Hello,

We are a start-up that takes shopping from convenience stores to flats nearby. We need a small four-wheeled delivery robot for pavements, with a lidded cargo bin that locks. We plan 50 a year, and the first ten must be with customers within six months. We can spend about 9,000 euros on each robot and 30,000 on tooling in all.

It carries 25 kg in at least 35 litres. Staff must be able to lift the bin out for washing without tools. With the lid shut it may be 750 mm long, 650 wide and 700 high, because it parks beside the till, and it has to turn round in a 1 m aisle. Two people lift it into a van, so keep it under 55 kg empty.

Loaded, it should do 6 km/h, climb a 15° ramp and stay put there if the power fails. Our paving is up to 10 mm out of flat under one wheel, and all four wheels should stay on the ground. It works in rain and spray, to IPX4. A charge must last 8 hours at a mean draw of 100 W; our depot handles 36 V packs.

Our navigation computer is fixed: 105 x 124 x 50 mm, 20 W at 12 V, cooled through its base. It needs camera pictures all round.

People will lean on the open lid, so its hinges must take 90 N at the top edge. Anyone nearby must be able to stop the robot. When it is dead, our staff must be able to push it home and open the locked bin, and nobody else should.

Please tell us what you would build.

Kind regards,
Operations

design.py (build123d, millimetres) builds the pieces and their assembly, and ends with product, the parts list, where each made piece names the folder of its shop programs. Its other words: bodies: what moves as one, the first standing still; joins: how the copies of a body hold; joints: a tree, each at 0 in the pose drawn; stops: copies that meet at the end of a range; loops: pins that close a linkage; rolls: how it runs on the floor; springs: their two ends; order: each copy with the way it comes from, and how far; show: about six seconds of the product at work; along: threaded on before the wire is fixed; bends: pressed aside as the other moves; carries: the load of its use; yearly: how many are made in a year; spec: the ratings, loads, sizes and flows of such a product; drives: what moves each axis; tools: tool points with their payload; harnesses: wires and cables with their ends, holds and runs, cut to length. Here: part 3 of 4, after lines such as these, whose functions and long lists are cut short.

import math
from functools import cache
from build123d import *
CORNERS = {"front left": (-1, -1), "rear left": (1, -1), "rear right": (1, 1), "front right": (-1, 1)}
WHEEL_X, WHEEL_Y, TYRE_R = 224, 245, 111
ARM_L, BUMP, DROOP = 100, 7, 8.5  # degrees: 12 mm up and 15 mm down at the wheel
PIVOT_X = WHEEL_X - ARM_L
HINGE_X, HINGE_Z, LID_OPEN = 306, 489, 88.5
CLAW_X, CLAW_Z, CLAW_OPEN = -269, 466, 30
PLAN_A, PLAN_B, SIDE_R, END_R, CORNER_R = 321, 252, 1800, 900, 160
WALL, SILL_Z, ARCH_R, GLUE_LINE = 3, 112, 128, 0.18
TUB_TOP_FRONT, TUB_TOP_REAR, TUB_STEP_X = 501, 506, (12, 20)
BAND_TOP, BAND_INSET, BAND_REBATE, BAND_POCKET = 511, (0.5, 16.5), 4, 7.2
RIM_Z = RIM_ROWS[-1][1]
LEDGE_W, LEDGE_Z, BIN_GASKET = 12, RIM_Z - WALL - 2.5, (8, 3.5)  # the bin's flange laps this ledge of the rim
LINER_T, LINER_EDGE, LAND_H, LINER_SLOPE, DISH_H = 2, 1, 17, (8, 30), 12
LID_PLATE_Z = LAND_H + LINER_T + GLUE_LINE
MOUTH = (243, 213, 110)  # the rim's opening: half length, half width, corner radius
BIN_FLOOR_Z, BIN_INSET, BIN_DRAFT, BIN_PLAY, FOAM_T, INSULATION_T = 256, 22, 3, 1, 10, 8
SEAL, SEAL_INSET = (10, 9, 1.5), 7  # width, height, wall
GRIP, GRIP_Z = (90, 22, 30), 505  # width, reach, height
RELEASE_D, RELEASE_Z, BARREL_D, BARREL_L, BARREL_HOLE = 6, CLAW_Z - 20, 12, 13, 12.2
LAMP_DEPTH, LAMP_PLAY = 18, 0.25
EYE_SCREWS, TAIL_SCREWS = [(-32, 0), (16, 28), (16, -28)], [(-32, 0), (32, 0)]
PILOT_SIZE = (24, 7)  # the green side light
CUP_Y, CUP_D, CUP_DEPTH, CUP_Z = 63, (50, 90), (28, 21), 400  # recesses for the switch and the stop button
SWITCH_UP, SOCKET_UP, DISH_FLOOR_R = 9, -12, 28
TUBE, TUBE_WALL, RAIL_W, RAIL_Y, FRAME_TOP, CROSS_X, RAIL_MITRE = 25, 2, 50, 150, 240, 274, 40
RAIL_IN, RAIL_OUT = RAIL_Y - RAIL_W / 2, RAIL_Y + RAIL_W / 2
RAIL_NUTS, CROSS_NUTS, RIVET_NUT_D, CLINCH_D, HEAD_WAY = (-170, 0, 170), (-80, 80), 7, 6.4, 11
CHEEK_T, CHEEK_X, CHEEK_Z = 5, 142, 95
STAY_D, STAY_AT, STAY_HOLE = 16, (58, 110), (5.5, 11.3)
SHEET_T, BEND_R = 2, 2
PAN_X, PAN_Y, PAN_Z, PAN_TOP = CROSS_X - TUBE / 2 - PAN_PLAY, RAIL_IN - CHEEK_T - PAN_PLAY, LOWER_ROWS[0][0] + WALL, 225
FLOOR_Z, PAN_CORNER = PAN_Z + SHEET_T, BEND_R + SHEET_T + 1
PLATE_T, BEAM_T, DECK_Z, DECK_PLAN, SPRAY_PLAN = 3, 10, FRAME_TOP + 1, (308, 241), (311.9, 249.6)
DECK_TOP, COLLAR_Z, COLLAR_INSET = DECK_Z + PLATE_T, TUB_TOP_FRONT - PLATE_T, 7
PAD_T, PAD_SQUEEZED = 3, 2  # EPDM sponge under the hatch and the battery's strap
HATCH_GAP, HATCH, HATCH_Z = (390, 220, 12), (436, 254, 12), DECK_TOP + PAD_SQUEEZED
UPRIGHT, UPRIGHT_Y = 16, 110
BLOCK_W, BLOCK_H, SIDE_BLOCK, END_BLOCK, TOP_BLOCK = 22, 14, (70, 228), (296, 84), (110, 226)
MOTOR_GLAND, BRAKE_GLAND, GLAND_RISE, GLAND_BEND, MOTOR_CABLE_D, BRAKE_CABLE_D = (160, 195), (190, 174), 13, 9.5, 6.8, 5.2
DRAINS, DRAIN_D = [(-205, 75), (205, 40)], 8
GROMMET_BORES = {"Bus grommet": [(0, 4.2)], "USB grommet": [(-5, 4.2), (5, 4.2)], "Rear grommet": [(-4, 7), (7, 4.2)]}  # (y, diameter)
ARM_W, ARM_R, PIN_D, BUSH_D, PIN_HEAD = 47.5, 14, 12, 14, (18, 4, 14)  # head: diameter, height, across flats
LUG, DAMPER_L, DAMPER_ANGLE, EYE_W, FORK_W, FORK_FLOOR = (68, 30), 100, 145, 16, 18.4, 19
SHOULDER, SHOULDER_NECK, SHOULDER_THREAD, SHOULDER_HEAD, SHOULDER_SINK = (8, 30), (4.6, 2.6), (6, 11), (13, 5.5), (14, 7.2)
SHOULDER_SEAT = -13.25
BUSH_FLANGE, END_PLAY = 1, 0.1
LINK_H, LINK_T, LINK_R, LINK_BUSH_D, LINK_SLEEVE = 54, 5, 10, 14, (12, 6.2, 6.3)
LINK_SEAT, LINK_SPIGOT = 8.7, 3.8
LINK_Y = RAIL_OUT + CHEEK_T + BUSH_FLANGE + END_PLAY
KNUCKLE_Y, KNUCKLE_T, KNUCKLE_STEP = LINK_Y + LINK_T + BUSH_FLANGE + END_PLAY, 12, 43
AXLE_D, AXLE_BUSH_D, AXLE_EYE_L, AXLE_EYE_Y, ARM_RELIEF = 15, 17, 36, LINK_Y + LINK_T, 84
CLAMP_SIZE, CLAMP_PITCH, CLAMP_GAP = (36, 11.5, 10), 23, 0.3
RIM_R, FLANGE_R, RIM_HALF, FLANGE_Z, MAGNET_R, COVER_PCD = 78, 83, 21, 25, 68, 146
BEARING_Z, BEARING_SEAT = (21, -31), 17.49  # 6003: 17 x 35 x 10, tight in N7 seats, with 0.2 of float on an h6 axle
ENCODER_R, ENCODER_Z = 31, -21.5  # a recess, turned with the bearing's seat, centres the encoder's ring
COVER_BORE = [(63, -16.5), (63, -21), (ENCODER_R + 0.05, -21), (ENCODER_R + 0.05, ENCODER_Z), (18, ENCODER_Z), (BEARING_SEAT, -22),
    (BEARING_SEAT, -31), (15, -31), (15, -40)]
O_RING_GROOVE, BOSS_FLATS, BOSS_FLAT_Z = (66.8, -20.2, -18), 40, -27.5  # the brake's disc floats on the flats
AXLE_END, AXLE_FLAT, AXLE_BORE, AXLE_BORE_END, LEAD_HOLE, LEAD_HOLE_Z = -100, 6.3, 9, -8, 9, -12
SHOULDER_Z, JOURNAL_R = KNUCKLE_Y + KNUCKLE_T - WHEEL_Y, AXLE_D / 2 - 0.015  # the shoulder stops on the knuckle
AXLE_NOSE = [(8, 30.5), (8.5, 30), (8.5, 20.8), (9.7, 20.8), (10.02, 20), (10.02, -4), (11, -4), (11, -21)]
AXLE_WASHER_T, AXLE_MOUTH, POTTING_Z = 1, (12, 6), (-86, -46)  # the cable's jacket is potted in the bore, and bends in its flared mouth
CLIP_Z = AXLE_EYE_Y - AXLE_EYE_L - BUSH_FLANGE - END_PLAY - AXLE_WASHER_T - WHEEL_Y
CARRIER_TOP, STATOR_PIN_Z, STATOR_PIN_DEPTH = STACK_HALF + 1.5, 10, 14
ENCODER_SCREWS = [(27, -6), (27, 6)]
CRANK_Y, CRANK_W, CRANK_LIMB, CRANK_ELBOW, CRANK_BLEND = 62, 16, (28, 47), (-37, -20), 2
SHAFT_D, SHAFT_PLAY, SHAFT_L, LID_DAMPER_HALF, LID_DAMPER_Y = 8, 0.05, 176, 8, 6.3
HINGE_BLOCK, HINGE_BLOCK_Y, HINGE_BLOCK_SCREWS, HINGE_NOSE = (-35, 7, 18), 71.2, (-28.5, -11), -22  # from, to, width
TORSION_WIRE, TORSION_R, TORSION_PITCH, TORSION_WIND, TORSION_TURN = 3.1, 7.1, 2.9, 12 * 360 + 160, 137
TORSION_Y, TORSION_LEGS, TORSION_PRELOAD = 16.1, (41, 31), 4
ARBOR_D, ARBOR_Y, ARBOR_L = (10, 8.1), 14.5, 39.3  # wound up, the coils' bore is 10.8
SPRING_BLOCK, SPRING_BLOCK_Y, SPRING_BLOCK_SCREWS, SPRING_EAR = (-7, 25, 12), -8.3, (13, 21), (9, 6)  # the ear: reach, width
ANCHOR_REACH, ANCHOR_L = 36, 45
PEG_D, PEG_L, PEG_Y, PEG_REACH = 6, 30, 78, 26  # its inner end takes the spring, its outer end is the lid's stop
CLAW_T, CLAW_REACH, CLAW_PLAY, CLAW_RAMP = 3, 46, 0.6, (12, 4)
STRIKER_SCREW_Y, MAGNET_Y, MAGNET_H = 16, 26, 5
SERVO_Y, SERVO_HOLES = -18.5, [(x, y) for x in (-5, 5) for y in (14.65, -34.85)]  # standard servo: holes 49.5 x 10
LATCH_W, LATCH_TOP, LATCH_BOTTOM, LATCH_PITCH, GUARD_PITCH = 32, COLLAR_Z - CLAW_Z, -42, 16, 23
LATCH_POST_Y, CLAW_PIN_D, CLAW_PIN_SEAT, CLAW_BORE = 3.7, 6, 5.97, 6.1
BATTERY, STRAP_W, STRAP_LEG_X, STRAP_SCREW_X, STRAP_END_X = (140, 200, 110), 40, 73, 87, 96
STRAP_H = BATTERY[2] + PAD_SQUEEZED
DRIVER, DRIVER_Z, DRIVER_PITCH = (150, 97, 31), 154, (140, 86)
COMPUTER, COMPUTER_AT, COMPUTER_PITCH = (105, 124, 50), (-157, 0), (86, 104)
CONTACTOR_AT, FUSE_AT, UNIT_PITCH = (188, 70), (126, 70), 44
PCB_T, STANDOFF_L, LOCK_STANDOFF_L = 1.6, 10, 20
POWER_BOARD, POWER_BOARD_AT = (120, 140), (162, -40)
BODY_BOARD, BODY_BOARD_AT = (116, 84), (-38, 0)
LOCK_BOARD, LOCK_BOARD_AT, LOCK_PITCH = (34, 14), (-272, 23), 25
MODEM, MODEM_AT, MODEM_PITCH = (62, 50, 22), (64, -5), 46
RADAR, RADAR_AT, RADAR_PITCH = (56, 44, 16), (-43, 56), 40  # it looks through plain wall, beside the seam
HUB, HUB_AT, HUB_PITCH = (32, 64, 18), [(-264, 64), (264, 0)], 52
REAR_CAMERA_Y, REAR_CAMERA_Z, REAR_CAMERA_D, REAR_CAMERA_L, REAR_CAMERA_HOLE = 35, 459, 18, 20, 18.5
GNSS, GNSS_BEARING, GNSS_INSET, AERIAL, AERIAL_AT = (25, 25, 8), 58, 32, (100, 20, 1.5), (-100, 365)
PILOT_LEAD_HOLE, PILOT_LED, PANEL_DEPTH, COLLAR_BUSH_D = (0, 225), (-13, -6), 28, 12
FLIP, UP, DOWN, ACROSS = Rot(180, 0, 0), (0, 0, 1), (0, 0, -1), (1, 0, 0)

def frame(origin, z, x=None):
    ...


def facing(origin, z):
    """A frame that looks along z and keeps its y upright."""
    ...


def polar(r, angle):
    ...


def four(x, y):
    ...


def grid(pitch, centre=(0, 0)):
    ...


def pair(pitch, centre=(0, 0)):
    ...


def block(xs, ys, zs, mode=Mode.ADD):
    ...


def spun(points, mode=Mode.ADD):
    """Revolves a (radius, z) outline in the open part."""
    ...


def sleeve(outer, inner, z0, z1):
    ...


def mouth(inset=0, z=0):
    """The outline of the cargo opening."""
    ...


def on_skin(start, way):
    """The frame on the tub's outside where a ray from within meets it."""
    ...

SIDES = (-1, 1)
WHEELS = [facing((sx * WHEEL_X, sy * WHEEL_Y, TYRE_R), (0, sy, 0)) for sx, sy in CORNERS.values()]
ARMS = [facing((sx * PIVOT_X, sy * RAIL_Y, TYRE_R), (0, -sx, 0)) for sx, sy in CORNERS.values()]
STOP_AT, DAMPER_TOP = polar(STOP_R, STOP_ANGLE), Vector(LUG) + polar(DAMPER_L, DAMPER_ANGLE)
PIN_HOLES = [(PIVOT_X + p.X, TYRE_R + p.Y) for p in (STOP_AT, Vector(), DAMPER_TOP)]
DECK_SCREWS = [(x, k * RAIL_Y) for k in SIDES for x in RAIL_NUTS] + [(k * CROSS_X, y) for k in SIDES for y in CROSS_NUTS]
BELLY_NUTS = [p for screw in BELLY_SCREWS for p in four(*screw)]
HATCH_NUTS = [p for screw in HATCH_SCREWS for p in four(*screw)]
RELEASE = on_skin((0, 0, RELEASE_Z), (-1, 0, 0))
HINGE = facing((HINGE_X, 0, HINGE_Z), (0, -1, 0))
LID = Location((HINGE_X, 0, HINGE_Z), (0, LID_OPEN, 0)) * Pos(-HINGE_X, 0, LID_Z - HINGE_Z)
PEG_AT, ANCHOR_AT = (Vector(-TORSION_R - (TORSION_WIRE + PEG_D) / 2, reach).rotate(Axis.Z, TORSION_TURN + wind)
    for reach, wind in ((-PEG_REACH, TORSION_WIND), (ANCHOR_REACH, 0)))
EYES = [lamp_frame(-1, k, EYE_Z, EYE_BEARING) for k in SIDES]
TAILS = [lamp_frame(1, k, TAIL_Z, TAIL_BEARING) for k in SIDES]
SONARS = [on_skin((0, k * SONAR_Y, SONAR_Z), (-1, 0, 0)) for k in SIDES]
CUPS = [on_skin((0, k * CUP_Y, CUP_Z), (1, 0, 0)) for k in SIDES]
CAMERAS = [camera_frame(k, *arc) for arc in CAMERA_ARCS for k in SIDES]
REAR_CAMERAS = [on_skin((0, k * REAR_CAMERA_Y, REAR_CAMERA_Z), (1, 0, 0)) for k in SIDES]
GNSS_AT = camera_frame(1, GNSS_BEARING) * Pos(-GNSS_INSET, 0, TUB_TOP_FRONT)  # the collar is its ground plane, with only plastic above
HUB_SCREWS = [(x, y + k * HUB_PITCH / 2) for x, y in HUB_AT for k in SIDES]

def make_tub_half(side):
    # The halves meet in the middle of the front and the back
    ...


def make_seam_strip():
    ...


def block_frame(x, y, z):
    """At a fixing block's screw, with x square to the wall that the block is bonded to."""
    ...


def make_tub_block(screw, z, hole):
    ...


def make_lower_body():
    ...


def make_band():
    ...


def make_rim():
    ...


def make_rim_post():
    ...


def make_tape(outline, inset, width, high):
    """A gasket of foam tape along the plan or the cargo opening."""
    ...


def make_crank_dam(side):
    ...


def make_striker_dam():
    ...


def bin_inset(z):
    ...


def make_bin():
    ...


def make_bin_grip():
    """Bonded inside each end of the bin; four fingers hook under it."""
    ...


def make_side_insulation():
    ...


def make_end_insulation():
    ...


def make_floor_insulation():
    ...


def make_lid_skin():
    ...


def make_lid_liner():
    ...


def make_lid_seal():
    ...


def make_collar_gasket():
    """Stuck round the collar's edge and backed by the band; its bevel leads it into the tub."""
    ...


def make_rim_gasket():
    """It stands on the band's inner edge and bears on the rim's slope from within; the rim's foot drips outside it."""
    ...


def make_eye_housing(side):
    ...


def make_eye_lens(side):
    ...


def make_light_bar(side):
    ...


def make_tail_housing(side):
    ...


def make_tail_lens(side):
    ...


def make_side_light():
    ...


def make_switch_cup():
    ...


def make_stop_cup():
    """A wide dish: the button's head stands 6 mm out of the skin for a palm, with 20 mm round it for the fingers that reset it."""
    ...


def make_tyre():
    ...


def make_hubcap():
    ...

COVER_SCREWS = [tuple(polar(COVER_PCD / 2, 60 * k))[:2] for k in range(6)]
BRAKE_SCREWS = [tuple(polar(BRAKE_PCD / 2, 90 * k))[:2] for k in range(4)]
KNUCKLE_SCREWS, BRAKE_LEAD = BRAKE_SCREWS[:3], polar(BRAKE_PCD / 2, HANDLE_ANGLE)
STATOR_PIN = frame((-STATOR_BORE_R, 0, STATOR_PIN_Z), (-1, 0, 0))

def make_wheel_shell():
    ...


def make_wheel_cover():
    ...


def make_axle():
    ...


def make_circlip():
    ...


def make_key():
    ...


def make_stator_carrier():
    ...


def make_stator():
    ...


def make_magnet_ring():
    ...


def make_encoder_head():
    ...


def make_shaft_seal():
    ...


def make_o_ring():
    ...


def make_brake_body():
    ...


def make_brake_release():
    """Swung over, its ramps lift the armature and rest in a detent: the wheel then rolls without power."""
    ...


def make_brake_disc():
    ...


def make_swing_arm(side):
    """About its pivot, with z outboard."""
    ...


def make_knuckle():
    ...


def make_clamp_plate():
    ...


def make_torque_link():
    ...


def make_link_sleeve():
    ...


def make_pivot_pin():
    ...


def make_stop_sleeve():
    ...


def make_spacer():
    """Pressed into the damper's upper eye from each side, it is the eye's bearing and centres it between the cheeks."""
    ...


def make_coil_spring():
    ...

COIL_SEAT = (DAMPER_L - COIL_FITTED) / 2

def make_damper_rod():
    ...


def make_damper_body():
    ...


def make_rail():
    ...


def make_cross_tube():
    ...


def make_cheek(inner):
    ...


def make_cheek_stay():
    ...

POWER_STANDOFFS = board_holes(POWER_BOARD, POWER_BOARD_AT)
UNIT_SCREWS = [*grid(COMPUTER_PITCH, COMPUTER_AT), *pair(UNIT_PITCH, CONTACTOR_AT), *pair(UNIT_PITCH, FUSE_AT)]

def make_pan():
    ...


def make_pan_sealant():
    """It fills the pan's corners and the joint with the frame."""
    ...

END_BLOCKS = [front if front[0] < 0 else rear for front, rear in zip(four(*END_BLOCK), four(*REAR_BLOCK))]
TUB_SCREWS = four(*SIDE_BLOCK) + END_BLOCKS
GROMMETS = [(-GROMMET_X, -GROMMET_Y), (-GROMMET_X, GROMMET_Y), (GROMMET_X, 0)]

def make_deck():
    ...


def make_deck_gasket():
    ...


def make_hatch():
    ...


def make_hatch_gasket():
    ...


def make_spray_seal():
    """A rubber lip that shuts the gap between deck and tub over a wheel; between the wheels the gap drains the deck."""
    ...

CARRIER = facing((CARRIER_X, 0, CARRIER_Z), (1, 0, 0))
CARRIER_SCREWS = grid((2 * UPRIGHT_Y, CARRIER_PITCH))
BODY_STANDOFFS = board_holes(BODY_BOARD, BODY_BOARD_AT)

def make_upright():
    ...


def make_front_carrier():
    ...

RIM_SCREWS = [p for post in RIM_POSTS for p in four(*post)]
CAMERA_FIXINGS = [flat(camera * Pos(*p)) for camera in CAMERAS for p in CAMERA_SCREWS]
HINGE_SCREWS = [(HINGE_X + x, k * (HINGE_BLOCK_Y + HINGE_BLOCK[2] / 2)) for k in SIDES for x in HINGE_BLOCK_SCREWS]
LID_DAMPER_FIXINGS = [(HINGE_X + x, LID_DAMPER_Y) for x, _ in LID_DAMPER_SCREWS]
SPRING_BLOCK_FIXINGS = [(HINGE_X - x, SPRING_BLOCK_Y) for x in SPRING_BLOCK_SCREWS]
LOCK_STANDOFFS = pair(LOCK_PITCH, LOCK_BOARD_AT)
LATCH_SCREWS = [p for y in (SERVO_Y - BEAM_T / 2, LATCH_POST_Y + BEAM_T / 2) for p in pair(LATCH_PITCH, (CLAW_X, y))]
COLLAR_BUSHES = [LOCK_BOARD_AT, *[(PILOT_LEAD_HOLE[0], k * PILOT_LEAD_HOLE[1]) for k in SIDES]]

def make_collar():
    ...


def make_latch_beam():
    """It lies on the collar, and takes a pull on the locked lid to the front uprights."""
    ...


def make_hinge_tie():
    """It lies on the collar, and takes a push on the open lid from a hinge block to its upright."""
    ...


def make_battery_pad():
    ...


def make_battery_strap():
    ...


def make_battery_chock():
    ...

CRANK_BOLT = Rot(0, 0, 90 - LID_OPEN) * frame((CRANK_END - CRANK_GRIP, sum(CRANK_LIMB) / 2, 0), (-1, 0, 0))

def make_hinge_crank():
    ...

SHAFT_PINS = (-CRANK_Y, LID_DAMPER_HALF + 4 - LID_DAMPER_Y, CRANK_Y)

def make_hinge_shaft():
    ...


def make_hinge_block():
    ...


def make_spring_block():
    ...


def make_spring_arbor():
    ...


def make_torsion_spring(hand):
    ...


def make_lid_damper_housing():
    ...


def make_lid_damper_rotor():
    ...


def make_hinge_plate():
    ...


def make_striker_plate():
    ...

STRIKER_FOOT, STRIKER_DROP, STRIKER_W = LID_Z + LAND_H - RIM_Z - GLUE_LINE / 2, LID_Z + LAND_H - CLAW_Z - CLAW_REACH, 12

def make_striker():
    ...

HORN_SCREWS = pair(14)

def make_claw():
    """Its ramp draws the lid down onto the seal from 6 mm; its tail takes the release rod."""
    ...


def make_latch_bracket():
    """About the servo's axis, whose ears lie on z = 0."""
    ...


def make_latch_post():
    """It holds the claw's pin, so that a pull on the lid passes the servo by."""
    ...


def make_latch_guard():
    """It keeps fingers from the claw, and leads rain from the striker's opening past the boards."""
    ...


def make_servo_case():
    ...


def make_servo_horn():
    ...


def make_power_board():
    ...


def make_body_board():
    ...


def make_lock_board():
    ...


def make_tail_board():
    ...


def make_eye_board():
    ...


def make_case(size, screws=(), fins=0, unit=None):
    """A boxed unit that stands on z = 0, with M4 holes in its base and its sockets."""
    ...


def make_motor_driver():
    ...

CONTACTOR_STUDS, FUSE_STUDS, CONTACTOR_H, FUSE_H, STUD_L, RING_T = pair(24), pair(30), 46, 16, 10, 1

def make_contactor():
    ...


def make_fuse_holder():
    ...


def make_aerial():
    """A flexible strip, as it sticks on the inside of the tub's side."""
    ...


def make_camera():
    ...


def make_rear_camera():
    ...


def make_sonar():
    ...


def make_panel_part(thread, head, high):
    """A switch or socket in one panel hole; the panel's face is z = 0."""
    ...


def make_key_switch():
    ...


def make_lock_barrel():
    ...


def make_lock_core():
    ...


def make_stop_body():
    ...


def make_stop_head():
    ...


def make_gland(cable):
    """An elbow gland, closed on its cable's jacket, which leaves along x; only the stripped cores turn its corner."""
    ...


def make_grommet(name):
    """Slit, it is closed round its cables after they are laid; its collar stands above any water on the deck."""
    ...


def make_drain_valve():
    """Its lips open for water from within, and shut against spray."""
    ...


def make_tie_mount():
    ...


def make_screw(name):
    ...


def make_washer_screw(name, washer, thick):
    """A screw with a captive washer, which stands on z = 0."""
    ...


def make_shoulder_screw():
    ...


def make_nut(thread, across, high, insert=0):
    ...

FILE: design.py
def make_spring_pin(d, length):
    with BuildPart() as pin:  # as it sits in its hole; free, it is 0.5 larger
        add(sleeve(d, 0.6 * d, 0, length))
        block((-0.06 * d, 0.06 * d), (-d, 0), (0, length), Mode.SUBTRACT)
    return pin.part


def make_flanged(bore, body, length, flange, thick):
    """A bush, clinch nut or plug: the flange stands on z = 0 and the body goes down into its hole."""
    with BuildPart() as part:
        spun([(bore / 2, -length), (body / 2 - 0.2, -length), (body / 2, 0.3 - length), (body / 2, 0), (flange / 2, 0), (flange / 2, thick),
            (bore / 2, thick)])
    return part.part


# ---------------------------------------------------------------- Where the copies stand


def at(points, z, turn=Location()):
    return [Pos(*p, z) * turn for p in points]


def each(frames, *places):
    return [f * p for f in frames for p in places]


def on_sides(points, y, outward=1):
    """For each corner in turn, frames at these (x, z) that look out of its side, or in."""
    return [facing((sx * x, sy * y, z), (0, outward * sy, 0)) for sx, sy in CORNERS.values() for x, z in points]


def on_bin(way, half, z=390):
    lean = math.radians(BIN_DRAFT)
    return facing(Vector(way) * (half - bin_inset(z) + WALL) + Vector(0, 0, z), Vector(way) * math.cos(lean) - Vector(0, 0, math.sin(lean)))


ABOUT_FACE, PIVOTS = Rot(0, 180, 0), on_sides([(PIVOT_X, TYRE_R)], RAIL_Y)
KNUCKLES = each(WHEELS, Pos(0, 0, SHOULDER_Z - KNUCKLE_T / 2))
# Each brake is turned so that its hand release points to the robot's nearer end, where a hand reaches it behind the tyre
BRAKES = [wheel * Pos(0, 0, SHOULDER_Z) * Rot(0, 0, 90 * (sx == sy)) for wheel, (sx, sy) in zip(WHEELS, CORNERS.values())]
LINKS = [frame((sx * PIVOT_X, sy * LINK_Y, TYRE_R + LINK_H), (0, sy, 0), (sx, 0, 0)) for sx, sy in CORNERS.values()]
LINK_PINS = each(LINKS, Pos(0, 0, -BUSH_FLANGE - END_PLAY), Pos(ARM_L, 0, LINK_T))

DAMPERS = each(ARMS, frame(LUG, polar(1, DAMPER_ANGLE), polar(1, DAMPER_ANGLE + 90)))
CLAMPS = each(KNUCKLES, frame((0, -AXLE_FLAT, 0), (0, -1, 0), ACROSS))
GLANDS = [frame((sx * x, sy * PAN_Y, z), (0, sy, 0), (sx, 0, 0)) for x, z in (MOTOR_GLAND, BRAKE_GLAND) for sx, sy in CORNERS.values()]
DRIVERS = [facing((k * (PAN_X - SHEET_T), 0, DRIVER_Z), (-k, 0, 0)) for k in SIDES]
CRANKS = [HINGE * Pos(0, 0, -k * CRANK_Y) for k in SIDES]
SERVO = facing((CLAW_X, SERVO_Y, CLAW_Z), (0, 1, 0))
CLAW = facing((CLAW_X, CLAW_T / 2, CLAW_Z), (0, -1, 0)) * Rot(0, 0, CLAW_OPEN)
STRIKER = LID * facing((CLAW_X, 0, LAND_H), (1, 0, 0))
EYE_BOARDS = [eye * Pos(0, 0, -LAMP_DEPTH - PCB_T) * Rot(0, 0, turn) for eye, turn in zip(EYES, (0, 180))]
TAIL_BOARDS = each(TAILS, Pos(0, 0, -LAMP_DEPTH - PCB_T))
PILOTS = [facing((0, k * (PLAN_B - 0.2), TUB_TOP_FRONT + PILOT_SIZE[1] / 2), (0, k, 0)) for k in SIDES]
STOP, SWITCH, SOCKET = (CUPS[k] * Pos(0, y, -CUP_DEPTH[k]) for k, y in ((1, 0), (0, SWITCH_UP), (0, SOCKET_UP)))
PAN_TIES, COLLAR_TIE, SEAM_TIE_Z, UPRIGHT_TIE_Z = [(55, 165), (135, 160), (55, 195)], (240, 170), 330, (428, 402)
TIE_MOUNTS = [
    *on_sides(PAN_TIES[:2], PAN_Y - SHEET_T, -1), *on_sides(PAN_TIES[2:], PAN_Y - SHEET_T, -1)[:2],
    *[frame((x, y, COLLAR_Z), DOWN, (y, -x, 0)) for x, y in four(*COLLAR_TIE)],
    on_skin((0, 0, SEAM_TIE_Z), (1, 0, 0)) * Pos(0, 0, -2 * WALL - GLUE_LINE / 2) * FLIP * Rot(0, 0, 90),
    *[facing((x, y, UPRIGHT_TIE_Z[0]), (-x, 0, 0)) for x, y in four(CROSS_X - UPRIGHT / 2, UPRIGHT_Y)],
    *[facing((UPRIGHT / 2 - CROSS_X, k * UPRIGHT_Y, UPRIGHT_TIE_Z[1]), ACROSS) for k in SIDES],
]
HOME = [Location()]

PLACES = {
    "Rail": [Pos(0, k * RAIL_Y, FRAME_TOP - TUBE / 2) * Rot(0, 0, 90 - 90 * k) for k in SIDES],
    "Cross tube": at(pair(2 * CROSS_X), FRAME_TOP - TUBE / 2, Rot(0, 0, 90)),
    "Inner cheek": [facing((0, k * RAIL_IN, 0), (0, -k, 0)) for k in SIDES],
    "Outer cheek": [facing((0, k * RAIL_OUT, 0), (0, k, 0)) for k in SIDES],
    "Cheek stay": on_sides([STAY_AT], RAIL_IN),
    "Stay screw": each(on_sides([STAY_AT], RAIL_IN), Pos(0, 0, -CHEEK_T) * FLIP, Pos(0, 0, RAIL_W + CHEEK_T)),
    "Rivet nut": at(DECK_SCREWS, FRAME_TOP),
    "Belly pan": HOME,
    "Pan nut": at(BELLY_NUTS, FLOOR_Z),
    "Strap nut": at(pair(2 * STRAP_SCREW_X), PAN_Z, FLIP),
    "Standoff": at(POWER_STANDOFFS, PAN_Z) + each([CARRIER], *at(BODY_STANDOFFS, -SHEET_T)),
    "Driver nut": each(DRIVERS, *at(grid(DRIVER_PITCH), -SHEET_T, FLIP)),
    "Pan sealant": HOME,
    "Motor gland": GLANDS[:4],
    "Brake gland": GLANDS[4:],
    "Gland nut": each(GLANDS, Pos(0, 0, -SHEET_T) * FLIP),
    "Cable tie mount": TIE_MOUNTS,
    "Drain valve": at(DRAINS, PAN_Z),
    "Left swing arm": PIVOTS[1::2],
    "Right swing arm": PIVOTS[::2],
    "Arm bush": each(ARMS, Pos(0, 0, ARM_W / 2), FLIP * Pos(0, 0, ARM_W / 2)),
    "Eye bush": each(WHEELS, Pos(0, 0, AXLE_EYE_Y - WHEEL_Y), Pos(0, 0, AXLE_EYE_Y - AXLE_EYE_L - WHEEL_Y) * FLIP),
    "Pivot pin": on_sides(PIN_HOLES, RAIL_OUT + CHEEK_T),
    "Pin screw": on_sides(PIN_HOLES, PAN_Y - SHEET_T, -1),
    "Stop sleeve": each(ARMS, Pos(STOP_AT)),
    "Damper body": DAMPERS,
    "Damper rod": DAMPERS,
    "Damper ring": DAMPERS,
    "Coil spring": each(DAMPERS, Pos(0, 0, COIL_SEAT)),
    "Spacer": each(ARMS, *[Pos(DAMPER_TOP) * turn * Pos(0, 0, EYE_W / 2) for turn in (Location(), FLIP)]),
    "Damper bush": each(ARMS, *[Pos(LUG) * turn * Pos(0, 0, EYE_W / 2) for turn in (Location(), FLIP)]),
    "Lower damper bolt": on_sides([(PIVOT_X + LUG[0], TYRE_R + LUG[1])], RAIL_Y + SHOULDER_SEAT),
    "Torque link": LINKS,
    "Link nut": each(LINK_PINS, Pos(0, 0, -LINK_T) * FLIP),
    "Link bush": each(LINK_PINS, Pos(0, 0, BUSH_FLANGE + END_PLAY) * FLIP),
    "Link sleeve": LINK_PINS,
    "Link screw": each(LINK_PINS, Pos(0, 0, LINK_SLEEVE[2])),
    "Lower body": HOME,
    "Belly screw": at(BELLY_NUTS, PAN_Z - WALL, FLIP),
    "Axle": WHEELS,
    "Axle potting": WHEELS,
    "Axle washer": each(WHEELS, Pos(0, 0, CLIP_Z)),
    "Axle circlip": each(WHEELS, Pos(0, 0, CLIP_Z) * ABOUT_FACE),
    "Axle bush": each(WHEELS, frame((0, AXLE_NOSE[-1][0], LEAD_HOLE_Z), (0, 1, 0))),
    "Parallel key": WHEELS,
    "Stator carrier": WHEELS,
    "Stator pin": each(WHEELS, STATOR_PIN * Pos(0, 0, -STATOR_PIN_DEPTH)),
    "Motor stator": WHEELS,
    "Encoder head": WHEELS,
    "Encoder screw": each(WHEELS, *at(ENCODER_SCREWS, CARRIER_TOP)),
    "Wheel shell": WHEELS,
    "Motor rotor": WHEELS,
    "Bearing inner ring": each(WHEELS, *[Pos(0, 0, z) for z in BEARING_Z]),
    "Bearing outer ring": each(WHEELS, *[Pos(0, 0, z) for z in BEARING_Z]),
    "Tyre": WHEELS,
    "Wheel cover": WHEELS,
    "Encoder ring": each(WHEELS, Pos(0, 0, ENCODER_Z)),
    "Shaft seal": each(WHEELS, Pos(0, 0, COVER_BORE[-1][1])),
    "Cover O-ring": each(WHEELS, Pos(0, 0, sum(O_RING_GROOVE[1:]) / 2)),
    "Cover screw": each(WHEELS, *at(COVER_SCREWS, -FLANGE_Z, FLIP)),
    "Hubcap": WHEELS,
    "Clamp plate": CLAMPS,
    "Clamp screw": each(CLAMPS, *at(pair(CLAMP_PITCH), CLAMP_SIZE[2])),
    "Knuckle": KNUCKLES,
    "Brake body": BRAKES,
    "Brake disc": each(WHEELS, Pos(0, 0, SHOULDER_Z)),
    "Brake release": BRAKES,
    "Brake screw": each(KNUCKLES, *at(KNUCKLE_SCREWS, -KNUCKLE_T / 2, FLIP)),
    "Motor driver": DRIVERS,
    "Driver screw": each(DRIVERS, *at(grid(DRIVER_PITCH), PLATE_T)),
    "Computer": at([COMPUTER_AT], FLOOR_Z),
    "Contactor": at([CONTACTOR_AT], FLOOR_Z),
    "Main fuse": at([FUSE_AT], FLOOR_Z),
    "Unit screw": at(UNIT_SCREWS, PAN_Z, FLIP),
    "Power board": at([POWER_BOARD_AT], PAN_Z + STANDOFF_L),
    "Battery chock": [Pos(0, 0, FLOOR_Z) * Rot(0, 0, turn) for turn in (0, 180)],
    "Battery": [Pos(0, 0, FLOOR_Z)],
    "Battery pad": [Pos(0, 0, FLOOR_Z + STRAP_H - PAD_T)],
    "Battery strap": [Pos(0, 0, FLOOR_Z)],
    "Strap screw": at(pair(2 * STRAP_SCREW_X), FLOOR_Z + SHEET_T),
    "Deck gasket": [Pos(0, 0, FRAME_TOP)],
    "Deck shim": at(four(CROSS_X, UPRIGHT_Y), FRAME_TOP),
    "Deck": [Pos(0, 0, DECK_Z)],
    "Deck nut": at(TUB_SCREWS, DECK_Z, FLIP),
    "Hatch nut": at(HATCH_NUTS, DECK_TOP),
    "Hatch gasket": [Pos(0, 0, DECK_TOP)],
    **{name: at([p], DECK_Z) for name, p in zip(GROMMET_BORES, GROMMETS)},
    "Deck screw": at(DECK_SCREWS, DECK_TOP),
    "Upright": at(four(CROSS_X, UPRIGHT_Y), DECK_TOP),
    "Upright bolt": at(four(CROSS_X, UPRIGHT_Y), FRAME_TOP - TUBE_WALL, FLIP),
    "Front carrier": [CARRIER * Pos(0, 0, -SHEET_T)],
    "Carrier screw": each([CARRIER], *at(CARRIER_SCREWS, -SHEET_T, FLIP)),
    "Body board": [CARRIER * Pos(*BODY_BOARD_AT, STANDOFF_L - SHEET_T)],
    "Modem": [CARRIER * Pos(*MODEM_AT)],
    "Modem screw": each([CARRIER], *at(pair(MODEM_PITCH, MODEM_AT), -SHEET_T, FLIP)),
    "Radar": each([CARRIER], *at([RADAR_AT], -SHEET_T, FLIP)),
    "Radar screw": each([CARRIER], *at(pair(RADAR_PITCH, RADAR_AT), 0)),
    "Left tub half": HOME,
    "Right tub half": HOME,
    "Seam strip": [Rot(0, 0, 180), Location()],
    "Release lock barrel": [RELEASE * Pos(0, 0, GLUE_LINE / 2)],  # bedded in sealant
    "Release lock core": [RELEASE * Pos(0, 0, GLUE_LINE / 2)],
    "Release lock nut": [RELEASE * Pos(0, 0, -2 * WALL - 0.05) * FLIP],
    "Aerial": [on_skin((AERIAL_AT[0], 0, AERIAL_AT[1]), (0, k, 0)) * Pos(0, 0, -WALL - 0.03) * ABOUT_FACE for k in SIDES],
    "Side block": [block_frame(*p, DECK_TOP) for p in four(*SIDE_BLOCK)],
    "End block": [block_frame(*p, DECK_TOP) for p in END_BLOCKS],
    "Top block": [block_frame(*p, COLLAR_Z - BLOCK_H) for p in four(*TOP_BLOCK)],
    "Block insert": at(four(*TOP_BLOCK), COLLAR_Z),
    "Tub screw": at(TUB_SCREWS, DECK_TOP + BLOCK_H),
    "Spray seal": [frame((0, 0, DECK_TOP + PAD_T * (sx != sy)), (0, 0, sx * sy), (sx, 0, 0)) for sx, sy in CORNERS.values()],
    **{f"{side} {lamp}": HOME for side in ("Left", "Right")
        for lamp in ("eye housing", "eye lens", "light bar", "tail housing", "tail lens")},
    "Eye board": EYE_BOARDS,
    "Tail board": TAIL_BOARDS,
    "Lamp screw": each(EYE_BOARDS, *at(EYE_SCREWS, 0, FLIP)) + each(TAIL_BOARDS, *at(TAIL_SCREWS, 0, FLIP)),
    "Ultrasonic sensor": SONARS,
    "Stop cup": CUPS[1:],
    "Switch cup": CUPS[:1],
    "Stop button body": [STOP],
    "Stop button head": [STOP],
    "Main switch": [SWITCH],
    "Switch nut": each([STOP, SWITCH], Pos(0, 0, -2) * FLIP),
    "Charge socket": [SOCKET],
    "Socket nut": [SOCKET * Pos(0, 0, -2) * FLIP],
    "Collar": [Pos(0, 0, COLLAR_Z)],
    "Lock standoff": at(LOCK_STANDOFFS, COLLAR_Z),
    "Collar bush": at(COLLAR_BUSHES, TUB_TOP_FRONT),
    "Latch beam": [Pos(0, 0, TUB_TOP_FRONT)],
    "Hinge tie": [Pos(0, 0, TUB_TOP_FRONT + BEAM_T) * FLIP, Pos(0, 0, TUB_TOP_FRONT)],
    "Band": [Pos(0, 0, TUB_TOP_FRONT)],
    "Collar gasket": [Pos(0, 0, COLLAR_Z)],
    "Rim gasket": [Pos(0, 0, BAND_TOP)],
    "Left crank dam": HOME,
    "Right crank dam": HOME,
    "Striker dam": HOME,
    "GNSS aerial": [GNSS_AT],
    "Side light": PILOTS,
    "Side LED": PILOTS,
    "Camera": each(CAMERAS, Pos(0, 0, TUB_TOP_FRONT)),
    "Camera screw": at(CAMERA_FIXINGS, TUB_TOP_FRONT + 3),
    "Rear camera": each(REAR_CAMERAS, Pos(0, 0, GLUE_LINE / 2)),  # bedded in sealant
    "Camera nut": each(REAR_CAMERAS, Pos(0, 0, -WALL - GLUE_LINE / 2) * FLIP),
    "Camera hub": at(HUB_AT, COLLAR_Z, FLIP),
    "Hub screw": at(HUB_SCREWS, TUB_TOP_FRONT),
    "Hinge block": [HINGE * Pos(0, 0, -k * (HINGE_BLOCK_Y + HINGE_BLOCK[2] / 2)) for k in SIDES],
    "Hinge bush": [facing((HINGE_X, k * HINGE_BLOCK_Y, HINGE_Z), (0, -k, 0)) for k in SIDES],
    "Hinge screw": at(HINGE_SCREWS, TUB_TOP_FRONT + BEAM_T),
    "Hinge crank": CRANKS,
    "Spring peg": [facing((HINGE_X + PEG_AT.X, k * PEG_Y, HINGE_Z + PEG_AT.Y), (0, -k, 0)) for k in SIDES],
    "Spring block": [facing((HINGE_X, SPRING_BLOCK_Y, HINGE_Z), (0, 1, 0))],
    "Middle bush": [facing((HINGE_X, SPRING_BLOCK_Y - SPRING_BLOCK[2] / 2, HINGE_Z), (0, 1, 0))],
    "Spring block screw": at(SPRING_BLOCK_FIXINGS, TUB_TOP_FRONT),
    "Anchor pin": [HINGE * Pos(ANCHOR_AT.X, ANCHOR_AT.Y, -ANCHOR_L / 2)],
    "Spring arbor": [facing((HINGE_X, k * ARBOR_Y, HINGE_Z), (0, k, 0)) for k in SIDES],
    "Left torsion spring": [HINGE * Pos(0, 0, TORSION_Y) * Rot(0, 0, TORSION_TURN)],
    "Right torsion spring": [HINGE * Pos(0, 0, -TORSION_Y) * Rot(0, 0, TORSION_TURN)],
    "Lid damper housing": [Pos(0, LID_DAMPER_Y) * HINGE],
    "Lid damper rotor": [Pos(0, LID_DAMPER_Y) * HINGE],
    "Lid damper screw": at(LID_DAMPER_FIXINGS, TUB_TOP_FRONT),
    "Hinge shaft": [HINGE],
    "Cross pin": [HINGE * frame((0, 8, z), (0, -1, 0)) for z in SHAFT_PINS],
    "Latch bracket": [SERVO],
    "Latch post": [facing((CLAW_X, LATCH_POST_Y + BEAM_T / 2, CLAW_Z), (0, 1, 0))],
    "Claw pin": [facing((CLAW_X, 0.3 - CLAW_T / 2, CLAW_Z), (0, 1, 0))],
    "Latch guard": [Pos(CLAW_X, 0, CLAW_Z)],
    "Guard screw": at(pair(GUARD_PITCH, (CLAW_X, SERVO_Y - BEAM_T / 2)), CLAW_Z + LATCH_BOTTOM - SHEET_T, FLIP),
    "Latch servo case": [SERVO],
    "Latch servo output": [SERVO * Rot(0, 0, -CLAW_OPEN)],
    "Servo screw": each([SERVO], *at(SERVO_HOLES, 2.5)),
    "Claw": [CLAW],
    "Claw screw": each([CLAW], *at(HORN_SCREWS, 0, FLIP)),
    "Latch screw": at(LATCH_SCREWS, TUB_TOP_FRONT),
    "Lock board": at([LOCK_BOARD_AT], COLLAR_Z + LOCK_STANDOFF_L),
    "Collar bolt": at(four(CROSS_X, UPRIGHT_Y), TUB_TOP_FRONT + BEAM_T),
    "Collar screw": at(four(*TOP_BLOCK), TUB_TOP_FRONT),
    "Rim": HOME,
    "Rim post": at(RIM_SCREWS, TUB_TOP_FRONT),
    "Post screw": at(RIM_SCREWS, COLLAR_Z, FLIP),
    "Rim screw": at(RIM_SCREWS, LEDGE_Z),
    "Lid liner": [LID],
    "Hinge plate": [LID * Pos(0, 0, LID_PLATE_Z)],
    "Striker plate": [LID * Pos(CLAW_X, 0, LID_PLATE_Z) * Rot(0, 0, 90)],
    "Lid skin": [LID],
    "Lid seal": [LID * Pos(0, 0, LAND_H) * FLIP],
    "Striker": [STRIKER],
    "Striker pin": [STRIKER * frame((-8, -STRIKER_DROP, 0), ACROSS, DOWN)],
    "Lid magnet": [STRIKER * frame((MAGNET_Y, MAGNET_H - STRIKER_FOOT, 0), (0, -1, 0))],
    "Striker screw": [STRIKER * frame((k * STRIKER_SCREW_Y, -STRIKER_FOOT, 0), (0, -1, 0)) for k in SIDES],
    "Lid bolt": each(CRANKS, CRANK_BOLT),
    "Hatch": [Pos(0, 0, HATCH_Z)],
    "Hatch screw": at(HATCH_NUTS, HATCH_Z + SHEET_T),
    "Floor insulation": [Pos(0, 0, HATCH_Z + SHEET_T)],
    "Bin": HOME,
    "Bin gasket": [Pos(0, 0, RIM_Z - WALL) * FLIP],
    "Bin grip": [on_bin((k, 0, 0), MOUTH[0], GRIP_Z) * Pos(0, 0, -WALL) * ABOUT_FACE for k in SIDES],
    "Side insulation": [on_bin((0, k, 0), MOUTH[1]) for k in SIDES],
    "End insulation": [on_bin((k, 0, 0), MOUTH[0]) for k in SIDES],
}
PLACES["Terminal nut"] = each(PLACES["Contactor"], *at(CONTACTOR_STUDS, CONTACTOR_H + RING_T)) + each(PLACES["Main fuse"],
    *at(FUSE_STUDS, FUSE_H + RING_T))
PLACES["Board screw"] = [place for name, length in (("Standoff", STANDOFF_L), ("Lock standoff", LOCK_STANDOFF_L))
    for place in each(PLACES[name], Pos(0, 0, length + PCB_T))]

SCREWS = {  # zinc-flake coated; those that have no lock nut and go into metal carry a thread-locking patch
    "Stay screw": "ISO10642 M5x16", "Post screw": "ISO7380 M3x10", "Spring block screw": "ISO7380 M4x10", "Belly screw": "ISO7380 M5x8",
    "Encoder screw": "ISO7380 M3x30", "Cover screw": "ISO7380 M4x12", "Clamp screw": "ISO7380 M5x20", "Brake screw": "ISO10642 M4x20",
    "Driver screw": "ISO7380 M4x8", "Unit screw": "ISO7380 M4x8", "Board screw": "ISO7380 M3x6",
    "Strap screw": "ISO7380 M5x8", "Deck screw": "ISO7380 M5x16", "Upright bolt": "ISO4762 M6x18", "Carrier screw": "ISO7380 M4x12",
    "Modem screw": "ISO7380 M4x8", "Radar screw": "ISO7380 M4x8", "Tub screw": "ISO4762 M5x20", "Lamp screw": "TAPPING 2.9x9.5",
    "Camera screw": "ISO7380 M3x6", "Hub screw": "ISO7380 M4x10", "Hinge screw": "ISO7380 M5x20", "Lid damper screw": "ISO7380 M3x10",
    "Servo screw": "ISO7380 M3x6", "Claw screw": "ISO7380 M3x6", "Latch screw": "ISO7380 M4x10", "Collar bolt": "ISO7380 M6x25",
    "Collar screw": "ISO7380 M5x12", "Rim screw": "ISO10642 M3x8", "Striker screw": "ISO10642 M4x12", "Lid bolt": "ISO4762 M6x50",
    "Hatch screw": "ISO7380 M4x8", "Guard screw": "ISO7380 M3x6",
}


def copies(name, piece=None):
    piece = make_screw(SCREWS[name]) if name in SCREWS else piece
    return [place * piece for place in PLACES[name]]


if __name__ == "__main__":
    assembly = Compound(children=[
        *copies("Rail", make_rail()),  # Rail
        *copies("Cross tube", make_cross_tube()),  # Cross tube
        *copies("Inner cheek", make_cheek(True)),  # Inner cheek
        *copies("Outer cheek", make_cheek(False)),  # Outer cheek
        *copies("Cheek stay", make_cheek_stay()),  # Cheek stay
        *copies("Stay screw"),  # Stay screw
        *copies("Rivet nut", make_flanged(5, RIVET_NUT_D + 0.1, 12, 10, 1)),  # Rivet nut
        *copies("Belly pan", make_pan()),  # Belly pan
        *copies("Pan nut", make_flanged(5, CLINCH_D, 0.9, 8.7, 2)),  # Pan nut
        *copies("Strap nut", make_flanged(5, CLINCH_D, 0.9, 8.7, 2)),  # Strap nut
        *copies("Standoff", sleeve(4.2, 3, 0, STANDOFF_L)),  # Standoff
        *copies("Driver nut", make_flanged(4, 5.4, 0.9, 7.9, 2)),  # Driver nut
        *copies("Pan sealant", make_pan_sealant()),  # Pan sealant
        *copies("Motor gland", make_gland(MOTOR_CABLE_D)),  # Motor gland
        *copies("Brake gland", make_gland(BRAKE_CABLE_D)),  # Brake gland
        *copies("Gland nut", make_nut(12, 17, 5)),  # Gland nut
        *copies("Cable tie mount", make_tie_mount()),  # Cable tie mount
        *copies("Drain valve", make_drain_valve()),  # Drain valve
        *copies("Left swing arm", make_swing_arm(-1)),  # Left swing arm
        *copies("Right swing arm", make_swing_arm(1)),  # Right swing arm
        *copies("Arm bush", make_flanged(PIN_D + 0.04, BUSH_D, 11, 20, BUSH_FLANGE)),  # Arm bush
        *copies("Eye bush", make_flanged(AXLE_D + 0.04, AXLE_BUSH_D, 11, 23, BUSH_FLANGE)),  # Eye bush
        *copies("Pivot pin", make_pivot_pin()),  # Pivot pin
        *copies("Pin screw", make_washer_screw("ISO7380 M6x14", 16, 2)),  # Pin screw
        *copies("Stop sleeve", make_stop_sleeve()),  # Stop sleeve
        *copies("Damper body", make_damper_body()),  # Damper body
        *copies("Damper rod", make_damper_rod()),  # Damper rod
        *copies("Damper ring", sleeve(35, 25, 13, COIL_SEAT)),  # Damper ring
        *copies("Coil spring", make_coil_spring()),  # Coil spring
        *copies("Spacer", make_spacer()),  # Spacer
        *copies("Damper bush", make_flanged(SHOULDER[0] + 0.04, 10, 6.5, 15, BUSH_FLANGE)),  # Damper bush
        *copies("Lower damper bolt", make_shoulder_screw()),  # Lower damper bolt
        *copies("Torque link", make_torque_link()),  # Torque link
        *copies("Link nut", make_flanged(6, LINK_SEAT, 0.9, 11, 4)),  # Link nut
        *copies("Link bush", make_flanged(LINK_SLEEVE[0] + 0.06, LINK_BUSH_D, LINK_T, 20, BUSH_FLANGE)),  # Link bush
        *copies("Link sleeve", make_link_sleeve()),  # Link sleeve
        *copies("Link screw", make_washer_screw("ISO7380 M6x16", 16, 1)),  # Link screw
        *copies("Lower body", make_lower_body()),  # Lower body
        *copies("Belly screw"),  # Belly screw
        *copies("Axle", make_axle()),  # Axle
        *copies("Axle potting", sleeve(AXLE_BORE, MOTOR_CABLE_D, *POTTING_Z)),  # Axle potting
        *copies("Axle washer", sleeve(21, AXLE_D + 0.1, 0, AXLE_WASHER_T)),  # Axle washer
        *copies("Axle circlip", make_circlip()),  # Axle circlip
        *copies("Axle bush", make_flanged(7.5, LEAD_HOLE, 6.5, 11, 1)),  # Axle bush
        *copies("Parallel key", make_key()),  # Parallel key
        *copies("Stator carrier", make_stator_carrier()),  # Stator carrier
        *copies("Stator pin", make_spring_pin(3, 16)),  # Stator pin
        *copies("Motor stator", make_stator()),  # Motor stator
        *copies("Encoder head", make_encoder_head()),  # Encoder head
        *copies("Encoder screw"),  # Encoder screw
        *copies("Wheel shell", make_wheel_shell()),  # Wheel shell
        *copies("Motor rotor", make_magnet_ring()),  # Motor rotor
        *copies("Bearing inner ring", sleeve(22.8, 17, 0, 10)),  # Bearing inner ring
        *copies("Bearing outer ring", sleeve(35, 23.3, 0, 10)),  # Bearing outer ring
        *copies("Tyre", make_tyre()),  # Tyre
        *copies("Wheel cover", make_wheel_cover()),  # Wheel cover
        *copies("Encoder ring", sleeve(2 * ENCODER_R, 46, 0, 2)),  # Encoder ring
        *copies("Shaft seal", make_shaft_seal()),  # Shaft seal
        *copies("Cover O-ring", make_o_ring()),  # Cover O-ring
        *copies("Cover screw"),  # Cover screw
        *copies("Hubcap", make_hubcap()),  # Hubcap
        *copies("Clamp plate", make_clamp_plate()),  # Clamp plate
        *copies("Clamp screw"),  # Clamp screw
        *copies("Knuckle", make_knuckle()),  # Knuckle
        *copies("Brake body", make_brake_body()),  # Brake body
        *copies("Brake disc", make_brake_disc()),  # Brake disc
        *copies("Brake release", make_brake_release()),  # Brake release
        *copies("Brake screw"),  # Brake screw
        *copies("Motor driver", make_motor_driver()),  # Motor driver
        *copies("Driver screw"),  # Driver screw
        *copies("Computer", make_case(COMPUTER, grid(COMPUTER_PITCH), 17, unit="Computer")),  # Computer
        *copies("Contactor", make_contactor()),  # Contactor
        *copies("Main fuse", make_fuse_holder()),  # Main fuse
        *copies("Terminal nut", make_nut(5, 8, 4.7)),  # Terminal nut
        *copies("Unit screw"),  # Unit screw
        *copies("Power board", make_power_board()),  # Power board
        *copies("Battery chock", make_battery_chock()),  # Battery chock
        *copies("Battery", make_case(BATTERY, unit="Battery")),  # Battery
        *copies("Battery pad", make_battery_pad()),  # Battery pad
        *copies("Battery strap", make_battery_strap()),  # Battery strap
        *copies("Strap screw"),  # Strap screw
        *copies("Deck gasket", make_deck_gasket()),  # Deck gasket
        *copies("Deck shim", sleeve(12, 6.1, 0, 1)),  # Deck shim
        *copies("Deck", make_deck()),  # Deck
        *copies("Deck nut", make_flanged(5, CLINCH_D, 0.9, 8.7, 2)),  # Deck nut

        *copies("Hatch nut", make_flanged(4, 5.4, 0.9, 7.9, 2)),  # Hatch nut
        *copies("Hatch gasket", make_hatch_gasket()),  # Hatch gasket
        *copies("Bus grommet", make_grommet("Bus grommet")),  # Bus grommet
        *copies("USB grommet", make_grommet("USB grommet")),  # USB grommet
        *copies("Rear grommet", make_grommet("Rear grommet")),  # Rear grommet
        *copies("Deck screw"),  # Deck screw
        *copies("Upright", make_upright()),  # Upright
        *copies("Upright bolt"),  # Upright bolt
        *copies("Front carrier", make_front_carrier()),  # Front carrier
        *copies("Carrier screw"),  # Carrier screw
        *copies("Body board", make_body_board()),  # Body board
        *copies("Modem", make_case(MODEM, pair(MODEM_PITCH), unit="Modem")),  # Modem
        *copies("Modem screw"),  # Modem screw
        *copies("Radar", make_case(RADAR, pair(RADAR_PITCH))),  # Radar
        *copies("Radar screw"),  # Radar screw
        *copies("Left tub half", make_tub_half(-1)),  # Left tub half
        *copies("Right tub half", make_tub_half(1)),  # Right tub half
        *copies("Seam strip", make_seam_strip()),  # Seam strip
        *copies("Release lock barrel", make_lock_barrel()),  # Release lock barrel
        *copies("Release lock core", make_lock_core()),  # Release lock core
        *copies("Release lock nut", make_nut(BARREL_D, 15, 3)),  # Release lock nut
        *copies("Aerial", make_aerial()),  # Aerial
        *copies("Side block", make_tub_block(SIDE_BLOCK, DECK_TOP, 5.5)),  # Side block
        *copies("End block", make_tub_block(END_BLOCK, DECK_TOP, 5.5)),  # End block
        *copies("Top block", make_tub_block(TOP_BLOCK, COLLAR_Z - BLOCK_H, 6)),  # Top block
        *copies("Block insert", sleeve(6, 5, -10, 0)),  # Block insert
        *copies("Tub screw"),  # Tub screw
        *copies("Spray seal", make_spray_seal()),  # Spray seal
        *copies("Left eye housing", make_eye_housing(-1)),  # Left eye housing
        *copies("Left eye lens", make_eye_lens(-1)),  # Left eye lens
        *copies("Left light bar", make_light_bar(-1)),  # Left light bar
        *copies("Left tail housing", make_tail_housing(-1)),  # Left tail housing
        *copies("Left tail lens", make_tail_lens(-1)),  # Left tail lens
        *copies("Right eye housing", make_eye_housing(1)),  # Right eye housing
        *copies("Right eye lens", make_eye_lens(1)),  # Right eye lens
        *copies("Right light bar", make_light_bar(1)),  # Right light bar
        *copies("Right tail housing", make_tail_housing(1)),  # Right tail housing
        *copies("Right tail lens", make_tail_lens(1)),  # Right tail lens
        *copies("Eye board", make_eye_board()),  # Eye board
        *copies("Tail board", make_tail_board()),  # Tail board
        *copies("Lamp screw"),  # Lamp screw
        *copies("Ultrasonic sensor", make_sonar()),  # Ultrasonic sensor
        *copies("Stop cup", make_stop_cup()),  # Stop cup
        *copies("Switch cup", make_switch_cup()),  # Switch cup
        *copies("Stop button body", make_stop_body()),  # Stop button body
        *copies("Stop button head", make_stop_head()),  # Stop button head
        *copies("Main switch", make_key_switch()),  # Main switch
        *copies("Switch nut", make_nut(16, 19, 3)),  # Switch nut
        *copies("Charge socket", make_panel_part(12, 15, 8)),  # Charge socket
        *copies("Socket nut", make_nut(12, 15, 3)),  # Socket nut
        *copies("Collar", make_collar()),  # Collar
        *copies("Lock standoff", sleeve(4.2, 3, 0, LOCK_STANDOFF_L)),  # Lock standoff
        *copies("Collar bush", make_flanged(10, COLLAR_BUSH_D, 4, 14, 1)),  # Collar bush
        *copies("Latch beam", make_latch_beam()),  # Latch beam
        *copies("Hinge tie", make_hinge_tie()),  # Hinge tie
        *copies("Band", make_band()),  # Band
        *copies("Collar gasket", make_collar_gasket()),  # Collar gasket
        *copies("Rim gasket", make_rim_gasket()),  # Rim gasket
        *copies("Left crank dam", make_crank_dam(-1)),  # Left crank dam
        *copies("Right crank dam", make_crank_dam(1)),  # Right crank dam
        *copies("Striker dam", make_striker_dam()),  # Striker dam
        *copies("GNSS aerial", make_case(GNSS)),  # GNSS aerial
        *copies("Side light", make_side_light()),  # Side light
        *copies("Side LED", sleeve(3, 0, *PILOT_LED)),  # Side LED
        *copies("Camera", make_camera()),  # Camera
        *copies("Camera screw"),  # Camera screw
        *copies("Rear camera", make_rear_camera()),  # Rear camera
        *copies("Camera nut", make_nut(REAR_CAMERA_D, 22, 4)),  # Camera nut
        *copies("Camera hub", make_case(HUB, [(0, k * HUB_PITCH / 2) for k in SIDES], unit="Camera hub")),  # Camera hub
        *copies("Hub screw"),  # Hub screw
        *copies("Hinge block", make_hinge_block()),  # Hinge block
        *copies("Hinge bush", make_flanged(SHAFT_D + 0.04, 10, 9, 15, 1)),  # Hinge bush
        *copies("Hinge screw"),  # Hinge screw
        *copies("Hinge crank", make_hinge_crank()),  # Hinge crank
        *copies("Spring peg", make_spring_pin(PEG_D, PEG_L)),  # Spring peg
        *copies("Spring block", make_spring_block()),  # Spring block
        *copies("Middle bush", sleeve(10, SHAFT_D + 0.04, 0, SPRING_EAR[1])),  # Middle bush
        *copies("Spring block screw"),  # Spring block screw
        *copies("Anchor pin", make_spring_pin(PEG_D, ANCHOR_L)),  # Anchor pin
        *copies("Spring arbor", make_spring_arbor()),  # Spring arbor
        *copies("Left torsion spring", make_torsion_spring(1)),  # Left torsion spring
        *copies("Right torsion spring", make_torsion_spring(-1)),  # Right torsion spring
        *copies("Lid damper housing", make_lid_damper_housing()),  # Lid damper housing
        *copies("Lid damper rotor", make_lid_damper_rotor()),  # Lid damper rotor
        *copies("Lid damper screw"),  # Lid damper screw
        *copies("Hinge shaft", make_hinge_shaft()),  # Hinge shaft
        *copies("Cross pin", make_spring_pin(3, 16)),  # Cross pin
        *copies("Latch bracket", make_latch_bracket()),  # Latch bracket
        *copies("Latch post", make_latch_post()),  # Latch post
        *copies("Claw pin", sleeve(CLAW_PIN_D, 0, 0, 16)),  # Claw pin
        *copies("Latch guard", make_latch_guard()),  # Latch guard
        *copies("Guard screw"),  # Guard screw
        *copies("Latch servo case", make_servo_case()),  # Latch servo case
        *copies("Latch servo output", make_servo_horn()),  # Latch servo output
        *copies("Servo screw"),  # Servo screw
        *copies("Claw", make_claw()),  # Claw
        *copies("Claw screw"),  # Claw screw
        *copies("Latch screw"),  # Latch screw
        *copies("Lock board", make_lock_board()),  # Lock board
        *copies("Collar bolt"),  # Collar bolt
        *copies("Collar screw"),  # Collar screw
        *copies("Rim", make_rim()),  # Rim
        *copies("Rim post", make_rim_post()),  # Rim post
        *copies("Post screw"),  # Post screw
        *copies("Rim screw"),  # Rim screw
        *copies("Lid liner", make_lid_liner()),  # Lid liner
        *copies("Hinge plate", make_hinge_plate()),  # Hinge plate
        *copies("Striker plate", make_striker_plate()),  # Striker plate
        *copies("Lid skin", make_lid_skin()),  # Lid skin
        *copies("Lid seal", make_lid_seal()),  # Lid seal
        *copies("Striker", make_striker()),  # Striker
        *copies("Striker pin", make_spring_pin(4, 16)),  # Striker pin
        *copies("Lid magnet", sleeve(6, 0, 0, MAGNET_H)),  # Lid magnet
        *copies("Striker screw"),  # Striker screw
        *copies("Lid bolt"),  # Lid bolt
        *copies("Hatch", make_hatch()),  # Hatch
        *copies("Hatch screw"),  # Hatch screw
        *copies("Floor insulation", make_floor_insulation()),  # Floor insulation
        *copies("Bin", make_bin()),  # Bin
        *copies("Bin gasket", make_tape(mouth, SEAL_INSET, *BIN_GASKET)),  # Bin gasket
        *copies("Bin grip", make_bin_grip()),  # Bin grip
        *copies("Side insulation", make_side_insulation()),  # Side insulation
        *copies("End insulation", make_end_insulation()),  # End insulation
        *copies("Board screw"),  # Board screw
    ])


# ---------------------------------------------------------------- The product


def made(name, material, finish, **more):
    return {name: {"folder": name.lower().replace(" ", "_"), "material": material, "finish": finish, **more}}


def bought(name, sold_as, material, finish, grams, **more):
    return {name: {"bought": sold_as, "material": material, "finish": finish, "grams": grams, **more}}


def thread(d, pitch, start, end, male=False):
    return {"male": male, "d": d, "pitch": pitch, "from": list(start), "to": list(end)}


def tapped(points, d=4, pitch=0.7, z=(0, 8)):
    return [thread(d, pitch, (*p, z[0]), (*p, z[1])) for p in points]


def studs(points, z):
    return [thread(5, 0.8, (*p, z), (*p, z + STUD_L), True) for p in points]


def axial(d, pitch, z0, z1, male=False):
    return [thread(d, pitch, (0, 0, z0), (0, 0, z1), male)]


BAR, SHEET, STAINLESS = "aluminium 6061-T6", "aluminium 5052-H32", "stainless steel 304"
WHITE, BLUE, GRAPHITE, BLACK, BARE = "#e6e4e6 paint", "#a3d0e4 paint", "#34383a paint", "#1c1d1f plastic", "aluminium"
MOTOR = "frameless outer-rotor brushless motor 136 x 32, 36 V 250 W, 20 poles, with Hall sensors, 8 N m rated, 20 N m peak"
ENCODER = "magnetic ring encoder 62 x 46, 5 V, incremental, 4096 counts"
BRAKE = ("slim spring-applied wheelchair brake 10 N m, 90 x 19, 36 V to pull in, 2.7 W held, with latching hand release, sealed release "
    "microswitch and moulded-in cable")
GLAND = "elbow cable gland M12 x 1.5, cable 3.5 to 7 mm, nylon, IP68"
DAMPER = "coil-over oil damper, 100 between eyes, stroke 23"
RELEASE_LOCK = "emergency release lock M12 x 1, whose core comes out with its key"
LID_DAMPER = "rotary vane damper 1.5 N m, bore 8"
LATCH_SERVO = "standard-size digital servo 5 V 2 N m, metal gears, with position feedback wire, grommets and aluminium disc horn"
STOP_BUTTON = "sealed one-piece emergency stop button 16 mm, latching, 2 NC, 30 V 2 A"

PIECES = {
    **made("Left tub half", "ASA", WHITE), **made("Right tub half", "ASA", WHITE),
    **made("Lid skin", "ASA", WHITE), **made("Lid liner", "ABS", "#3d4544 plastic"),
    **made("Lower body", "ABS", "#252628 plastic"), **made("Band", "PC", "#0d1418 plastic"),  # smoked and see-through
    **made("Rim", "ABS", BLUE), **made("Bin", "ABS", "#a3d0e4 plastic"),
    **made("Hubcap", "PA12", WHITE), **made("Side light", "resin", "#b4f5c4 plastic"),
    **{name: piece for side in ("Left", "Right") for lamp, material, finish in (
        ("eye housing", "PA12", BLACK), ("eye lens", "resin", "#454c58 plastic"), ("light bar", "resin", "#f8fbff plastic"),
        ("tail housing", "PA12", BLACK), ("tail lens", "resin", "#c81e2d plastic"),
    ) for name, piece in made(f"{side} {lamp}", material, finish).items()},
    **made("Seam strip", "PA12", "white plastic"), **made("Bin grip", "PA12", "white plastic"),
    **made("Left crank dam", "PA12", BLACK), **made("Right crank dam", "PA12", BLACK), **made("Striker dam", "PA12", BLACK),
    **made("Side block", "PA12", "white plastic"), **made("End block", "PA12", "white plastic"),
    **made("Top block", "PA12", "white plastic"), **made("Latch guard", "PA12", "white plastic"),
    **made("Stop cup", "PA12", "yellow plastic"), **made("Switch cup", "PA12", BLACK),
    **made("Rail", BAR, BARE), **made("Cross tube", BAR, BARE), **made("Inner cheek", BAR, BARE), **made("Outer cheek", BAR, BARE),
    **made("Belly pan", SHEET, "black paint"), **made("Deck", SHEET, BARE), **made("Hatch", SHEET, BARE), **made("Upright", BAR, BARE),
    **made("Front carrier", SHEET, BARE), **made("Collar", BAR, BARE), **made("Battery strap", SHEET, BARE),
    **made("Left swing arm", BAR, GRAPHITE), **made("Right swing arm", BAR, GRAPHITE), **made("Clamp plate", BAR, GRAPHITE),
    **made("Pivot pin", "stainless steel 303", "stainless steel"), **made("Spacer", "acetal (POM)", BLACK),
    **made("Stop sleeve", "rubber EPDM", "black rubber"), **made("Coil spring", "spring steel", "black paint"),
    **made("Axle", "stainless steel 420", "stainless steel"), **made("Stator carrier", BAR, BARE),
    **made("Wheel shell", BAR, GRAPHITE), **made("Wheel cover", BAR, GRAPHITE),
    **made("Knuckle", BAR, GRAPHITE), **made("Torque link", BAR, GRAPHITE),
    **made("Link sleeve", "stainless steel 303", "stainless steel"),
    **made("Hinge crank", BAR, "anodised aluminium"), **made("Hinge block", BAR, BARE),
    **made("Hinge shaft", "stainless steel 303", "stainless steel"),
    **made("Left torsion spring", "spring steel", "zinc steel"),
    **made("Right torsion spring", "spring steel", "zinc steel"),
    **made("Hinge plate", BAR, BARE), **made("Striker plate", BAR, BARE), **made("Hinge tie", BAR, BARE), **made("Latch beam", BAR, BARE),
    **made("Striker", BAR, GRAPHITE), **made("Claw", STAINLESS, "stainless steel"),
    **made("Latch bracket", BAR, BARE), **made("Latch post", BAR, BARE), **made("Spray seal", "rubber EPDM", "black rubber"),
    # Gaskets and pad are EPDM sponge; chocks and insulation are expanded polypropylene
    **made("Hatch gasket", "foam", "black foam"), **made("Battery pad", "foam", "black foam"),
    **made("Deck gasket", "foam", "black foam"), **made("Battery chock", "foam", "black foam"),
    **made("Side insulation", "foam", "grey foam"), **made("End insulation", "foam", "grey foam"),
    **made("Floor insulation", "foam", "grey foam"),
    **made("Power board", "FR4", "green"), **made("Body board", "FR4", "green"), **made("Lock board", "FR4", "green"),
    **made("Eye board", "FR4", "green"), **made("Tail board", "FR4", "green"),
    **made("Spring block", BAR, BARE), **made("Spring arbor", "acetal (POM)", BLACK),
    **made("Rim post", BAR, BARE), **made("Cheek stay", BAR, BARE),
    **bought("Tyre", "solid rubber tyre 222 x 56, rim 156", "rubber", "#26282a rubber", 900),
    **bought("Motor stator", MOTOR, "electrical steel M400-50A", "copper", 1410),
    **bought("Motor rotor", MOTOR, "mild steel S235", "nickel", 700),
    **bought("Encoder head", ENCODER, "PBT-GF30", BLACK, 8, threads=tapped(ENCODER_SCREWS, 3, 0.5, (-4, -14))),
    **bought("Encoder ring", ENCODER, "ferrite", BLACK, 12),
    **bought("Brake body", BRAKE, "mild steel S235", "zinc steel", 560, threads=tapped(BRAKE_SCREWS, z=(0, 10))),
    **bought("Brake release", BRAKE, "mild steel S235", "blackened steel", 35),
    **bought("Brake disc", BRAKE, "phenolic laminate", BLACK, 20),
    **bought("Shaft seal", "rotary shaft seal 17 x 30 x 7, type A, nbr", "rubber", "black rubber", 7.4),
